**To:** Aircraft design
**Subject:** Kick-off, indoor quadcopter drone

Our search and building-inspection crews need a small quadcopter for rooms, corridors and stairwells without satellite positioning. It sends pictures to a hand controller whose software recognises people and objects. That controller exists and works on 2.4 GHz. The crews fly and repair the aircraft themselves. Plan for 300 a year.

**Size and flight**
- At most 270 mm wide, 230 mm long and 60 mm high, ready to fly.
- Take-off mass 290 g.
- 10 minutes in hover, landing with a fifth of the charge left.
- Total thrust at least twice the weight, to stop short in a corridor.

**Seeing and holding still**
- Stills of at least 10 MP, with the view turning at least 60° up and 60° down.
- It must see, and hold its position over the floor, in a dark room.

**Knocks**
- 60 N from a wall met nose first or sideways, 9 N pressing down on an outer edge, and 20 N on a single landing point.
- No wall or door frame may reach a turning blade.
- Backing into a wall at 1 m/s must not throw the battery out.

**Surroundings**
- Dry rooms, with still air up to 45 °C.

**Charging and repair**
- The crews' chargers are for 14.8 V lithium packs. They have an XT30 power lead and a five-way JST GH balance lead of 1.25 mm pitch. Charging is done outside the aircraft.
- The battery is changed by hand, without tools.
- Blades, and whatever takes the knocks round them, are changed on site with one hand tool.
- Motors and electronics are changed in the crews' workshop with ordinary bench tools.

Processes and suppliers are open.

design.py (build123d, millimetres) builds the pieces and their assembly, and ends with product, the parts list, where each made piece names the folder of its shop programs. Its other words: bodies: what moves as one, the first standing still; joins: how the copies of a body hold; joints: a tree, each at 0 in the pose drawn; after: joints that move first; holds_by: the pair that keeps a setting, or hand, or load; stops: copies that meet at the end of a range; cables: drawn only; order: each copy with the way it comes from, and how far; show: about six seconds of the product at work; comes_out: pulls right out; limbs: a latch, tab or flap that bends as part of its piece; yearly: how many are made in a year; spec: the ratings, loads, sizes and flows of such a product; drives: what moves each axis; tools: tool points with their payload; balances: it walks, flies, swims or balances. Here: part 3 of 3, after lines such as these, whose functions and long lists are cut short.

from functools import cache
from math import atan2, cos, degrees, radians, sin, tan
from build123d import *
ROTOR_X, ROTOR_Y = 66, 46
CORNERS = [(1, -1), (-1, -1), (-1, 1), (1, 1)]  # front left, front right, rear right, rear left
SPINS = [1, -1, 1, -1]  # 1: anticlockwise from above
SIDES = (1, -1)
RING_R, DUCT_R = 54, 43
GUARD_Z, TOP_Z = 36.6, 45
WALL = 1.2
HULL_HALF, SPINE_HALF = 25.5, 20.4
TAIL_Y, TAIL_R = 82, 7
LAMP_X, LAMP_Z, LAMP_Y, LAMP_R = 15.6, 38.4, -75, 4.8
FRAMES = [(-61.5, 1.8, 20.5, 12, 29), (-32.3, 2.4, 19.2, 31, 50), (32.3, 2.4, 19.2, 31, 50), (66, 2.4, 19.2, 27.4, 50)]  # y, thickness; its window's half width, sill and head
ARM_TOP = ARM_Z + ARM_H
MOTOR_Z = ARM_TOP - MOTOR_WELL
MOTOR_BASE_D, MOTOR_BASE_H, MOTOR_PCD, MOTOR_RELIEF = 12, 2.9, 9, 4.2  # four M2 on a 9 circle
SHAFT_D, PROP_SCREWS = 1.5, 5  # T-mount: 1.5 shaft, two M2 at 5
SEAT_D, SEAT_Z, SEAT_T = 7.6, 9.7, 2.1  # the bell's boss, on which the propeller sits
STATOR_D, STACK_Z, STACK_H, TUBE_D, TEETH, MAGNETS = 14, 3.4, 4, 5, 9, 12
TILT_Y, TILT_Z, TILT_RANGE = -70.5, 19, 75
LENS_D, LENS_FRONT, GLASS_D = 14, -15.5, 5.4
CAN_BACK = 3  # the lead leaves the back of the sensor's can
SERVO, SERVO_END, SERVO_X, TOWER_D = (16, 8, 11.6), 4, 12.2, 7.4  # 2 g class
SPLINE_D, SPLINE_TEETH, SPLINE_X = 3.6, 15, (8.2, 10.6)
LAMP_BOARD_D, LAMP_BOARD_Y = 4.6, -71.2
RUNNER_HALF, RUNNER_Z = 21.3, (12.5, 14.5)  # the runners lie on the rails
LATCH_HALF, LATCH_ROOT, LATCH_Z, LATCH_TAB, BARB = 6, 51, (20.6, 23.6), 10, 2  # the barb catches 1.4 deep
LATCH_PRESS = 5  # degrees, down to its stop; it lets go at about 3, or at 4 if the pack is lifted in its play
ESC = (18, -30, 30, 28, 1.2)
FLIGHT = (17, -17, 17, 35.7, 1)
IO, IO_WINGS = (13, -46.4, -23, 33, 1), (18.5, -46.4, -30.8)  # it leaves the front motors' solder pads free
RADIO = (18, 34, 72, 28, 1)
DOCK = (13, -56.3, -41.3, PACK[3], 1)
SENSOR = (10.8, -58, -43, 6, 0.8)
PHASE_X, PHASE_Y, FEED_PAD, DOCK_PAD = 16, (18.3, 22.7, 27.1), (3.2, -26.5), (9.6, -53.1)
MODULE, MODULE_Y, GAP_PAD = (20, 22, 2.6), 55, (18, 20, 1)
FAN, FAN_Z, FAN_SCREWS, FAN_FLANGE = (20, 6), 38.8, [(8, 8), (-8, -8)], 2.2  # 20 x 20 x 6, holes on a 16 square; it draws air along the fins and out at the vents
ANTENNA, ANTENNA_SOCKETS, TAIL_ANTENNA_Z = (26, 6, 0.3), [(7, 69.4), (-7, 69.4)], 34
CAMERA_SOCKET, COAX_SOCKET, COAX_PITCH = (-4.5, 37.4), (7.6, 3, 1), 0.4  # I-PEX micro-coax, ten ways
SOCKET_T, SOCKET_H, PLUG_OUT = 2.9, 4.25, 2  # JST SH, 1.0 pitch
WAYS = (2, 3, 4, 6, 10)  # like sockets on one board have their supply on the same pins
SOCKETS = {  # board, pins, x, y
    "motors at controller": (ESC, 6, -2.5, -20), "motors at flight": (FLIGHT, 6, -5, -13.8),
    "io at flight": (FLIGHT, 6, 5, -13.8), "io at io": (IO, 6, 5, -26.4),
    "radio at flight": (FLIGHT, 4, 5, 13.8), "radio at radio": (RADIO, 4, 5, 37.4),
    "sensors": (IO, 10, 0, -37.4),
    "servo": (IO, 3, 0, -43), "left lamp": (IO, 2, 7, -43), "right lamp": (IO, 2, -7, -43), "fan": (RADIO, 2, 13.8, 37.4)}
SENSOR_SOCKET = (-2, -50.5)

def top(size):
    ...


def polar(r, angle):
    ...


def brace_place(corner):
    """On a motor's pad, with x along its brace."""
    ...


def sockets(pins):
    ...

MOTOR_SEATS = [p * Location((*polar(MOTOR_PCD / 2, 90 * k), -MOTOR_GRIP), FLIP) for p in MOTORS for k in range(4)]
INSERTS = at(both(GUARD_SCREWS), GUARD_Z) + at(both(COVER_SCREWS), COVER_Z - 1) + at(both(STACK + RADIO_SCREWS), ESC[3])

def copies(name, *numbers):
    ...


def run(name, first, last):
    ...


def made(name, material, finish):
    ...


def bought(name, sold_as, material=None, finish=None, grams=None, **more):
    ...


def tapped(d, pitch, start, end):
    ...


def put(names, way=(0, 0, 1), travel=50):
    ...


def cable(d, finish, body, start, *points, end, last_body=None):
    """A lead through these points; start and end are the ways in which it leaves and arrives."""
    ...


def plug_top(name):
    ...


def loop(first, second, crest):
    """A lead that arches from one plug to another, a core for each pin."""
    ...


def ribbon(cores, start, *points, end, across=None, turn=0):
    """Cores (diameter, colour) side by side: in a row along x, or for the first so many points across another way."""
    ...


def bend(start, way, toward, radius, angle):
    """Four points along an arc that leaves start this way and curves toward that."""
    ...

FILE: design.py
def motor_wires(corner):
    """Three phases: out of the motor's base, along the brace under its cover, up the chimney and over into the controller's pads."""
    sx, sy = corner
    place, wires, up, arch = brace_place(corner), [], Vector(UP), 130
    along = (place * Pos(1, 0, 0)).position - place.position
    for pad_y, (across, depth, turn) in zip(PHASE_Y, ((-0.75, -3.3, 47.6), (0.75, -3.3, 47.6), (0, -2.05, 46.3))):
        stations = [(MOTOR_BASE_D / 2, 3.7), (9, 2.1), (12.4, 0.4), (17, 0), (30, 0), (turn - 2, 0), (turn, 0)]
        way = [(place * Pos(r, -sx * sy * across, depth + z)).position for r, z in stations]
        way += bend(way[-1], along, up, 4, 90)[1:]
        reach = Vector(sx * PHASE_X - way[-1].X, sy * pad_y - way[-1].Y)
        radius, toward = reach.length / (1 - cos(radians(arch))), reach.normalized()
        way += bend(Vector(way[-1].X, way[-1].Y, top(ESC) - radius * sin(radians(arch))), up, toward, radius, arch)
        wires.append(cable(PHASE_WIRE, "black", "airframe", tuple(along - up * 0.4), *map(tuple, way), end=tuple(up * cos(radians(arch)) + toward * sin(radians(arch)))))
    return wires


def stack(n):
    """Two cells back to back, on their foam tape."""
    return {"group": f"stack {n}", "steps": [{"put": [f"Cell-{n}"]}, put(f"Upper cell-{n}"), put(f"Cell pad-{n}", DOWN)]}


UP, DOWN, AFT, FORE, LEFT, RIGHT = (0, 0, 1), (0, 0, -1), (0, 1, 0), (0, -1, 0), (1, 0, 0), (-1, 0, 0)
ROTORS = ["front left rotor", "front right rotor", "rear right rotor", "rear left rotor"]
PROPELLERS = ["Anticlockwise propeller-1", "Clockwise propeller-1", "Anticlockwise propeller-2", "Clockwise propeller-2"]
BOARDS = {"Speed controller": ESC, "Flight board": FLIGHT, "IO board": IO, "Radio board": RADIO}
OUTRUNNER = "brushless outrunner motor 1404, 3800 KV, shaft 1.5, 16.8 V 12 A"
SERVO_SOLD, CAMERA_SOLD = "sub-micro digital servo 2 g, 5 V, metal gears 250:1, potentiometer, 0.035 N m", "camera module 12 MP with M12 lens, 3.3 V 0.6 W"
CELL_SOLD, FAN_SOLD = "lithium polymer pouch cell 563450, 3.7 V, 1050 mAh, 25 C, tabs 5 wide at 16", "axial fan 20 x 20 x 6, 3.3 V 0.3 W, 0.5 l/s"
PROPELLER_SOLD = "three-blade propeller 3.1 inch, T-mount, balanced"
PRINTS = ["Airframe", "Left guard", "Right guard", "Top cover", "Belly cover", "Wire cover", "Servo plate", "Pivot plate",
          "Drive cradle", "Idle cradle", "Camera shell", "Battery case", "Battery lid", "Battery cap"]
MACHINE_SCREWS = {"Guard": "ISO4762 M2x6", "Cover": "ISO10642 M2x5", "Motor": "ISO4762 M2x6", "Propeller": "ISO4762 M2x6",
                  "Radio": "ISO4762 M2x8", "Stack": "ISO4762 M2x14", "Horn": "ISO7045 M1.6x4"}
FORMING_SCREWS = {"Sensor": 4, "Board": 5, "Belly": 6, "Plate": 6, "Fan": 6, "Camera": 8, "Dock": 8}
NUMBERED = {name: f"{s[1]} pins-{sockets(s[1]).index(name) + 1}" for name, s in SOCKETS.items()}
SOCKETS_ON = {board_name: [f"Socket {NUMBERED[name]}" for name, s in SOCKETS.items() if s[0] is size] for board_name, size in BOARDS.items()}
TURNING = [[f"Motor bell-{n}", f"Motor magnets-{n}", f"Motor shaft-{n}", *copies("Motor bearing inner ring", 2 * n - 1, 2 * n)] for n in (1, 2, 3, 4)]
STANDING = [[f"Motor base-{n}", f"Motor stator-{n}", f"Motor winding-{n}", *copies("Motor bearing outer ring", 2 * n - 1, 2 * n)] for n in (1, 2, 3, 4)]
LAYERS = [["Battery case-1", f"Cell pad-{n}", f"Cell-{n}", f"Upper cell-{n}"] for n in (1, 2)]
RANGE = 125  # the battery's way out
WIRE, PHASE_WIRE, FEED_WIRE = 0.6, 1.3, 1.9  # 30, 26 and 18 AWG, over the insulation

product = {
    "name": "Indoor AI quadcopter drone",
    "yearly": 300,
    "balances": True,
    "pieces": {
        **{k: v for name in PRINTS for k, v in made(name, "PA12", "#2b2c2f plastic").items()},
        **{k: v for name in [*BOARDS, "Sensor board", "Dock board", "Battery board"] for k, v in made(name, "FR4", "green plastic").items()},
        **made("Headlight board", "FR4", "white plastic"),
        **made("Headlight lens", "acrylic", "clear"),
        **made("Sensor window", "acrylic", "clear"),
        **made("Pivot pin", "stainless steel 303", "stainless steel"),
        **made("Pivot bush", "acetal (POM)", "black plastic"),
        **made("Heat sink", "aluminium 6063-T6", "black anodised"),
        **made("Cell pad", "foam", "dark grey rubber"),
        **bought("Motor base", OUTRUNNER, "aluminium 7075", "grey anodised", 0.7,
                 threads=[tapped(2, 0.4, (*polar(MOTOR_PCD / 2, 90 * k), 0), (*polar(MOTOR_PCD / 2, 90 * k), MOTOR_BASE_H)) for k in range(4)]),
        **bought("Motor stator", OUTRUNNER, "silicon steel", "steel", 2.2),
        **bought("Motor winding", OUTRUNNER, "copper", "copper", 1.5),
        **bought("Motor bearing outer ring", OUTRUNNER, "bearing steel", "steel", 0.08),
        **bought("Motor bearing inner ring", OUTRUNNER, "bearing steel", "steel", 0.05),
        **bought("Motor shaft", OUTRUNNER, "hardened steel", "steel", 0.2),
        **bought("Motor magnets", OUTRUNNER, "neodymium", "nickel", 1.7),
        **bought("Motor bell", OUTRUNNER, "aluminium and steel", "white paint", 2.8,
                 threads=[tapped(2, 0.4, (s * PROP_SCREWS / 2, 0, SEAT_Z), (s * PROP_SCREWS / 2, 0, SEAT_Z - SEAT_T)) for s in SIDES]),
        **bought("Anticlockwise propeller", f"{PROPELLER_SOLD}, anticlockwise", "PC", "clear", 2.2),
        **bought("Clockwise propeller", f"{PROPELLER_SOLD}, clockwise", "PC", "clear", 2.2),
        **bought("Fan frame", FAN_SOLD, "PBT", "black plastic", 1.6),
        **bought("Fan rotor", FAN_SOLD, "PBT", "black plastic", 0.6),
        **bought("Tilt servo", SERVO_SOLD, "PC", "black plastic", 2.1),
        **bought("Servo output", SERVO_SOLD, "brass", "brass", 0.3, threads=[tapped(1.6, 0.35, (SPLINE_X[0], 0, 0), (SPLINE_X[0] + 4, 0, 0))]),
        **bought("Servo horn", "servo horn, one arm, 15 teeth", "PA6", "black plastic", 0.05),
        **bought("Camera module", CAMERA_SOLD, "aluminium and plastics", "#1c1c1e plastic", 5.5),
        **bought("Camera glass", CAMERA_SOLD, "glass", "clear", 0.1),
        **bought("Radio module", "shielded video encoder and 2.4 GHz radio module, 3.3 V 2.5 W", "nickel silver", "nickel", 3.5),
        **bought("Thermal pad", "self-adhesive thermal gap pad 18 x 20 x 1, 3 W/mK", "rubber", "grey rubber", 0.8),
        **bought("Antenna", "flexible dipole antenna 2.4 GHz, self-adhesive, with coax lead", "polyimide", "black plastic", 0.4),
        **bought("Antenna socket", "U.FL coax socket", "brass", "gold", 0.02),
        **bought("Antenna plug", "U.FL coax plug", "brass", "gold", 0.05),
        **bought("Camera socket", "I-PEX micro-coax socket, 10 ways, 0.4 pitch", "LCP and bronze", "black plastic", 0.05),
        **bought("Camera plug", "I-PEX micro-coax plug, 10 ways, 0.4 pitch, on the camera's lead", "LCP and bronze", "nickel", 0.08),
        **bought("Cell", CELL_SOLD, "lithium polymer in foil", "aluminium", 20.5),
        **bought("Upper cell", CELL_SOLD + ", bent short", "lithium polymer in foil", "aluminium", 20.5),
        **bought("Power plug", "XT30PW-M battery plug, 15 A, 30 A peak", "PA6 and brass", "yellow plastic", 1),
        **bought("Power socket", "XT30PW-F battery socket, 15 A, 30 A peak", "PA6 and brass", "yellow plastic", 1),
        **bought("Balance socket", "JST GH side-entry socket, 5 pins, 1 A", "PA6", "white plastic", 0.2),
        **{k: v for n in WAYS for k, v in bought(f"Socket {n} pins", f"JST SH top-entry socket, {n} pins, 1 A", "PA6", "white plastic", 0.025 * n).items()},
        **{k: v for n in WAYS for k, v in bought(f"Plug {n} pins", f"JST SH plug, {n} pins, 1 A", "PBT", "white plastic", 0.02 * n).items()},
        **bought("Side socket 10 pins", "JST SH side-entry socket, 10 pins, 1 A", "PA6", "white plastic", 0.25),
        **bought("Motor washer", "small washer 4.5 x 2.2 x 0.3, captive on its screw", "steel", "blackened steel", 0.03),
        **bought("Grommet", "silicone damping grommet, bore 3, for a 4 hole", "silicone", "blue rubber", 0.07),
        **bought("Grommet sleeve", "round spacer M2 x 4, bore 2.2, outside 3, aluminium", "aluminium 6061", "aluminium", 0.04),
        **bought("Stack washer", "ISO7089 M2"),
        **bought("Stack spacer", "round spacer M2 x 5, bore 2.2, outside 5, nylon", "PA6", "black plastic", 0.09),
        **bought("Radio spacer", "round spacer M2 x 3, bore 2.2, outside 4, nylon", "PA6", "black plastic", 0.03),
        **bought("Insert", "INSERT M2x3"),
        **{k: v for name, size in MACHINE_SCREWS.items() for k, v in bought(f"{name} screw", f"{size} with locking patch", finish="blackened steel").items()},
        **{k: v for name, length in FORMING_SCREWS.items() for k, v in bought(f"{name} screw", f"TAPPING 1.6x{length}", finish="blackened steel").items()},
    },
    "bodies": {
        "airframe": ["Airframe-1"],
        **{rotor: [*TURNING[k], PROPELLERS[k], *copies("Propeller screw", 2 * k + 1, 2 * k + 2)] for k, rotor in enumerate(ROTORS)},
        "camera": ["Camera shell-1", "Camera module-1", "Camera glass-1", "Drive cradle-1", "Idle cradle-1", "Pivot pin-1",
                   "Servo output-1", "Servo horn-1", "Horn screw-1", *run("Camera screw", 1, 4)],
        "battery": ["Battery case-1", "Battery lid-1", "Battery cap-1", "Battery board-1", "Power socket-1", "Balance socket-1",
                    *run("Cell", 1, 2), *run("Upper cell", 1, 2), *run("Cell pad", 1, 2)],
        "fan": ["Fan rotor-1"],
    },
    "joins": [
        *[[c, "Airframe-1", "press"] for c in run("Insert", 1, len(INSERTS))],  # knurled, and set with a hot tip
        *[[c, "Airframe-1", "glue"] for c in run("Wire cover", 1, 4) + run("Headlight board", 1, 2) + run("Headlight lens", 1, 2) + run("Antenna", 1, 2)],
        ["Sensor window-1", "Belly cover-1", "glue"], ["Tilt servo-1", "Servo plate-1", "glue"], ["Camera module-1", "Camera shell-1", "glue"],
        *[[c, "Battery lid-1", "glue"] for c in ("Battery case-1", "Battery board-1", "Battery cap-1")], ["Power socket-1", "Battery cap-1", "glue"],
        ["Pivot bush-1", "Pivot plate-1", "press"], ["Pivot pin-1", "Idle cradle-1", "press"],
        ["Servo horn-1", "Servo output-1", "press"],  # pushed on the spline by hand and held by its screw
        ["Thermal pad-1", "Radio module-1", "glue"],
        *[[a, b, "glue"] for layers in LAYERS for a, b in zip(layers, layers[1:])],  # by double-sided tape
        *[[c, "Battery board-1", "solder"] for c in [*run("Cell", 1, 2), *run("Upper cell", 1, 2), "Balance socket-1"]],
        ["Power plug-1", "Dock board-1", "solder"], ["Power socket-1", "Battery board-1", "solder"], ["Radio module-1", "Radio board-1", "solder"],
        ["Side socket 10 pins-1", "Sensor board-1", "solder"], *[[c, "Radio board-1", "solder"] for c in ["Camera socket-1", *run("Antenna socket", 1, 2)]],
        *[[c, f"{board_name}-1", "solder"] for board_name, names in SOCKETS_ON.items() for c in names],
        # Plugs hold by their contacts and small detents, and are pulled by hand
        *[[f"Plug {n}", f"Socket {n}", "press"] for n in NUMBERED.values()], ["Plug 10 pins-2", "Side socket 10 pins-1", "press"],
        *[[f"Antenna plug-{n}", f"Antenna socket-{n}", "press"] for n in (1, 2)], ["Camera plug-1", "Camera socket-1", "press"],
    ],
    "joints": [
        *[{"name": rotor, "type": "hinge", "on": "airframe", "moves": rotor, "at": [sx * ROTOR_X, sy * ROTOR_Y, MOTOR_Z + STACK_Z], "axis": [0, 0, spin]}
          for rotor, (sx, sy), spin in zip(ROTORS, CORNERS, SPINS)],
        {"name": "camera tilt", "type": "hinge", "on": "airframe", "moves": "camera", "at": [0, TILT_Y, TILT_Z], "axis": [-1, 0, 0], "range": [-TILT_RANGE, TILT_RANGE]},
        {"name": "fan", "type": "hinge", "on": "airframe", "moves": "fan", "at": [0, MODULE_Y, FAN_Z + FAN[1] / 2], "axis": [0, 0, -1]},
        {"name": "battery", "type": "slide", "on": "airframe", "moves": "battery", "at": [0, 20, RUNNER_Z[0]], "axis": [0, 1, 0], "range": [0, RANGE],
         "comes_out": True, "after": {"latch": LATCH_PRESS}, "holds_by": ["Battery lid-1", "Airframe-1"]},
    ],
    "limbs": [{"name": "latch", "of": "Battery lid-1", "at": [0, LATCH_ROOT + 1, sum(LATCH_Z) / 2], "axis": [-1, 0, 0], "range": [0, LATCH_PRESS],
               "box": [[-LATCH_HALF - 0.3, LATCH_ROOT + 1, LATCH_Z[0] - 0.5], [LATCH_HALF + 0.3, TAIL_Y + LATCH_TAB + 1, LATCH_Z[1] + BARB + 1]]}],
    "stops": [{"joint": "battery", "at": 0, "between": ["Battery lid-1", "Airframe-1"]}],
    "drives": [
        # 2.5 mN m an ampere: 4 A lasting, 8 A peak. 80 g of lift takes 8.1 mN m at 16,100 rpm; at the peak, 25,000 rpm, a rotor lifts 210 g.
        *[{"joint": rotor, "by": [f"Motor stator-{k + 1}", f"Motor magnets-{k + 1}"], "rated": 0.01, "peak": 0.02, "speed": 150000, "brake": False} for k, rotor in enumerate(ROTORS)],
        {"joint": "camera tilt", "by": ["Tilt servo-1", "Servo output-1"], "rated": 0.02, "peak": 0.035, "speed": 300, "brake": False},
    ],
    "tools": [{"on": "Camera module-1", "at": [0, TILT_Y + LENS_FRONT, TILT_Z], "payload_kg": 0}],
    # Rails
    #   VBAT 14.8 V (16.8 full), 6.2 A in hover; full thrust takes 301 W, which is 20 A from a fresh pack and 26 A from one that has sagged to 11.6 V:
    #     four cells of 26 A, a 40 A fuse and a protector on the battery board, XT30, dock board, two 18 AWG leads, speed controller.
    #     The protector is for short circuits: it trips at 47 A (37 A if its threshold is a fifth low), and the drives can draw 34 A at most.
    #     The flight processor reads VBAT; under 12.4 V it eases the throttle and lands, ahead of the protector's cut at 11.2 V.
    #   Cell taps, 1 A: each by its own fuse to the balance socket, through which the charger evens the cells at every charge.
    #   VBAT, 0.75 A: from a 1 A fuse on the controller by a six-way lead to the flight board, and on by a six-way one to the IO board and a four-way one to the radio board.
    #   5 V 1.5 A: step-down on the IO board, for servo, lamps and sensor board. 3.3 V 0.6 A: a regulator each on the IO and sensor boards.
    #   3.3 V 1.5 A: step-down on the radio board, for radio module, camera and fan. 3.3 V 0.6 A: a step-down each on the speed controller and the flight board.
    #   1.8 V: a regulator for the flow sensor.
    # Loads
    #   Each motor: its own chip and six 30 V MOSFETs on the speed controller, three 26 AWG wires. Back-EMF stands for an encoder, the bridge brakes.
    #     A 12 milliohm shunt and the chip's 100 mV comparator end each pulse at 8.3 A, whatever the duty.
    #   Tilt servo: a timer output of the IO board, three wires. Headlights: one MOSFET on the IO board, two wires each.
    #   Flow sensor, ranger and floor lamp: SPI, I2C and a switching output of the IO board, two wires and a sheath of eight. Inertial sensor and barometer: on the flight board.
    #   Camera: ten-way micro-coax from the head's back, through the throat and a slack loop to an I-PEX socket on the radio board. Antennas: a coax each.
    #   Fan: two wires to the radio board; it runs whenever the radio has power. Service: a USB socket with a TVS array on the flight board, under the top cover.
    #   Stop: disarming or a lost link ends the four throttle signals; pulling the battery cuts everything.
    "cables": [
        *[wire for c in CORNERS for wire in motor_wires(c)],
        # The battery leads are soldered to both boards on the bench; at the controller each lies flat, its bare end bent into the hole
        *[cable(FEED_WIRE, colour, "airframe", UP, (s * DOCK_PAD[0], DOCK_PAD[1], top(DOCK)), (s * 9, -51.8, 23.6), (s * 6.8, -46.8, 27.8), (s * 4, -40, 29.8),
                *[(s * FEED_PAD[0], y, top(ESC) + lift) for y, lift in ((FRAMES[1][0] - 1, 1.1), (FEED_PAD[1], FEED_WIRE / 2))], end=AFT) for s, colour in ((-1, "red"), (1, "black"))],
        *loop("motors at controller", "motors at flight", 46.2), *loop("io at io", "io at flight", 47), *loop("radio at flight", "radio at radio", 47.5),
        *[wire for s, name in ((1, "left lamp"), (-1, "right lamp")) for wire in ribbon(
            [(WIRE, "black"), (WIRE, "red")], AFT, (s * LAMP_X, LAMP_BOARD_Y, LAMP_Z), (s * 15.5, -68.8, 37.4), (s * 15, -67.6, 34.9), (s * 14.4, -65.4, 33.5), (s * 14.2, -60.5, 33.2),
            (s * 13.2, -56, 33.6), (s * 10.5, -52.5, 37), (s * 8.4, -49.5, 41.5), (s * 7, -45.6, 43), plug_top(name), end=DOWN)],
        *ribbon([(WIRE, "brown"), (WIRE, "red"), (WIRE, "orange")], AFT, (19.4, TILT_Y + SERVO[1] / 2, 26), (18, -61.7, 26.2), (11, -56, 30), (2, -53, 35),
                (0, -49, 40.3), (0, -45.8, 42.8), plug_top("servo"), end=DOWN),
        *ribbon([(WIRE, "red"), (WIRE, "black"), (1.8, "grey")], LEFT, (SENSOR_SOCKET[0] + SOCKET_H + PLUG_OUT, SENSOR_SOCKET[1] - 1.5, top(SENSOR) + SOCKET_T / 2), (10, -52.8, 9.6),
                (15.5, -52.8, 13), (16.5, -52.6, 20), (11.5, -51.5, 28), (5.5, -51, 33.4), (3.6, -49.4, 38.6), (3.2, -46.4, 42), (3, -41.6, 42.5), plug_top("sensors"), end=(0, 1, -0.9), across=AFT, turn=3),
        *ribbon([(WIRE, "red"), (WIRE, "black")], FORE, (7, MODULE_Y - FAN[0] / 2, FAN_Z + 4), (10, 38, 43), (11.5, 29, 43.4), (14, 24.6, 40.4), (14.5, 28.5, 37.2), (14, 35.2, 38.2), plug_top("fan"), end=DOWN),
        cable(1.3, "black", "camera", AFT, (0, TILT_Y + CAN_BACK, TILT_Z), (-2.5, -59, 20.5), (-9.5, -55.5, 23), (-13.5, -54, 28), (-11, -52.5, 33.5), (-5.5, -50.5, 37.5), (-4, -47, 42),
              (-5, -41, 44.2), (-9, -25, 46.4), (-9, 0, 47.4), (-8, 21, 45.5), (-6, 29.5, 37.5), (CAMERA_SOCKET[0], CAMERA_SOCKET[1] - 2.2, top(RADIO) + 1.6), end=(0, 1, -0.7), last_body="airframe"),
        cable(0.8, "black", "airframe", AFT, (ANTENNA_SOCKETS[0][0], ANTENNA_SOCKETS[0][1] + 3.6, top(RADIO) + 1.5), (8.6, 76.5, 32), (11, 75, 35.4), (12.4, 69.5, 38), (16, 62, 39.2),
              (17.6, 55, 39.2), (SPINE_HALF - WALL - ANTENNA[2], 48, 39.2), end=(0.5, -1, 0)),
        cable(0.8, "black", "airframe", AFT, (ANTENNA_SOCKETS[1][0], ANTENNA_SOCKETS[1][1] + 3.6, top(RADIO) + 1.5), (-6.3, 76.5, 31.3), (-3.5, 78.8, 33), (0, TAIL_Y - WALL - ANTENNA[2], TAIL_ANTENNA_Z), end=(1, 0.6, 0.2)),
    ],
    "order": [
        {"put": ["Airframe-1"]},
        put(run("Insert", 1, len(INSERTS))),
        *[put(STANDING[k] + TURNING[k]) for k in range(4)],
        *[{"group": f"screw {n}", "steps": [{"put": [f"Motor screw-{n}"]}, put(f"Motor washer-{n}", UP, 10)]} for n in range(1, len(MOTOR_SEATS) + 1)],
        *[put(f"@screw {n}", DOWN, 25) for n in range(1, len(MOTOR_SEATS) + 1)],  # 0.06 N m: the washer presses the nylon with 13 MPa
        put(run("Wire cover", 1, 4)),
        put(run("Headlight board", 1, 2), FORE, 20),  # each with its finished lead, plug first, while the cheeks are still open
        put(run("Headlight lens", 1, 2), FORE, 20),
        {"group": "tilt drive", "steps": [
            {"put": ["Servo plate-1"]}, put(["Tilt servo-1", "Servo output-1"], LEFT, 20), put("Servo horn-1", RIGHT, 10),
            put("Drive cradle-1", RIGHT, 10), put("Horn screw-1", RIGHT, 10)]},
        {"put": ["@tilt drive"], "path": [[-14, 0, 0], [0, -30, 0]]},
        {"group": "trunnion", "steps": [{"put": ["Idle cradle-1"]}, put("Pivot pin-1", RIGHT, 10)]},
        {"group": "pivot", "steps": [{"put": ["Pivot plate-1"]}, put("Pivot bush-1", LEFT, 10), put("@trunnion", LEFT, 10)]},
        {"put": ["@pivot"], "path": [[7, 0, 0], [0, -30, 0]]},
        {"group": "head", "steps": [{"put": ["Camera shell-1"]}, put(["Camera module-1", "Camera glass-1"], AFT, 20)]},
        put("@head", FORE, 25),
        put(run("Camera screw", 1, 4), FORE, 25),
        put(run("Plate screw", 1, 2), DOWN, 20),  # only now, when the head has lined the two plates up
        {"group": "sensors", "steps": [{"put": ["Sensor board-1"]}, put("Side socket 10 pins-1"), put("Plug 10 pins-2", LEFT, 15)]},
        {"group": "belly", "steps": [{"put": ["Belly cover-1"]}, put("Sensor window-1"), put("@sensors"), put(run("Sensor screw", 1, 2))]},
        put("@belly", DOWN, 20),
        put(run("Belly screw", 1, 4), DOWN, 20),
        {"group": "dock", "steps": [{"put": ["Dock board-1"]}, put("Power plug-1"), put(run("Grommet", 5, 6)), put(run("Grommet sleeve", 5, 6))]},
        {"put": ["@dock"], "path": [[0, 0, 12], [0, 5, 0], [0, 0, 30]]},
        put(run("Stack washer", 5, 6)),
        put(run("Dock screw", 1, 2)),
        {"group": "controller", "steps": [{"put": ["Speed controller-1"]}, put(SOCKETS_ON["Speed controller"])]},
        put("@controller"),
        put(run("Stack spacer", 1, 4)),
        {"group": "flight", "steps": [{"put": ["Flight board-1"]}, put(SOCKETS_ON["Flight board"]), put(run("Grommet", 1, 4)), put(run("Grommet sleeve", 1, 4))]},
        put("@flight"),
        put(run("Stack washer", 1, 4)),
        put(run("Stack screw", 1, 4)),
        {"group": "io", "steps": [{"put": ["IO board-1"]}, put(SOCKETS_ON["IO board"])]},
        put("@io"),
        put(run("Board screw", 1, 4)),
        {"group": "radio", "steps": [{"put": ["Radio board-1"]}, put(["Radio module-1", "Camera socket-1", *SOCKETS_ON["Radio board"], *run("Antenna socket", 1, 2)])]},
        put("@radio"),
        put(["Thermal pad-1", *run("Radio spacer", 1, 4)]),
        put("Heat sink-1"),
        put(run("Radio screw", 1, 4)),
        {"put": ["Antenna-1"], "path": [[-3, 0, 0], [0, 0, 20]]},
        {"put": ["Antenna-2"], "path": [[0, -6.5, 0], [0, 0, 20]]},
        put([*(f"Plug {n}" for n in NUMBERED.values()), *run("Antenna plug", 1, 2), "Camera plug-1"]),
        {"group": "cover", "steps": [{"put": ["Top cover-1"]}, put(["Fan frame-1", "Fan rotor-1"], DOWN, 20), put(run("Fan screw", 1, 2), DOWN, 20)]},
        put("@cover"),
        put(run("Cover screw", 1, 4)),
        *[{"put": [name], "path": [[s * 8, 0, 0], [0, 0, 30]]} for name, s in zip(("Left guard-1", "Right guard-1"), SIDES)],
        put(run("Guard screw", 1, 8)),
        put(PROPELLERS),
        put(run("Propeller screw", 1, 8)),
        stack(1),
        stack(2),
        {"group": "protector", "steps": [{"put": ["Battery board-1"]}, put(["Power socket-1", "Balance socket-1"])]},
        {"group": "pack", "steps": [  # cells, lid and board are all fast before the tabs are soldered, from above
            {"put": ["Battery case-1"]}, put("@stack 1"), put("@stack 2"), put("Battery lid-1"), put("@protector"), put("Battery cap-1")]},
        put("@pack", AFT, RANGE),
    ],
    "show": [
        {"light": True, "seconds": 0.5},
        {"move": {**{rotor: 720 for rotor in [*ROTORS, "fan"]}, "camera tilt": 60}, "seconds": 1.5},
        {"move": {**{rotor: 2880 for rotor in [*ROTORS, "fan"]}, "camera tilt": -TILT_RANGE}, "seconds": 2.5, "steady": True},
        {"move": {**{rotor: 4320 for rotor in [*ROTORS, "fan"]}, "camera tilt": 0}, "seconds": 1.5, "steady": True},
    ],
    "spec": {"size": [240, 200, 50], "grams": 290, "volts": 14.8, "watts": 84, "run_hours": 0.17, "loads": [
        {"on": "Airframe-1", "newtons": 2.1, "way": list(UP), "at": [ROTOR_X, ROTOR_Y, ARM_TOP]},  # a rotor's full thrust
        {"on": "Airframe-1", "newtons": 20, "way": list(UP), "at": [ROTOR_X + 4, ROTOR_Y + 3, 0]},  # a hard landing on one foot, for a moment
        {"on": "Airframe-1", "newtons": 60, "way": list(AFT), "at": [LAMP_X, TILT_Y + LENS_FRONT, TILT_Z + 2]},  # a wall met nose first
        {"on": "Left guard-1", "newtons": 60, "way": list(RIGHT), "at": [ROTOR_X + RING_R, ROTOR_Y, 41]},  # a wall met sideways
        {"on": "Left guard-1", "newtons": 9, "way": list(DOWN), "at": [ROTOR_X + RING_R - 3, ROTOR_Y, TOP_Z]},  # three times the weight on one ring
    ]},
}
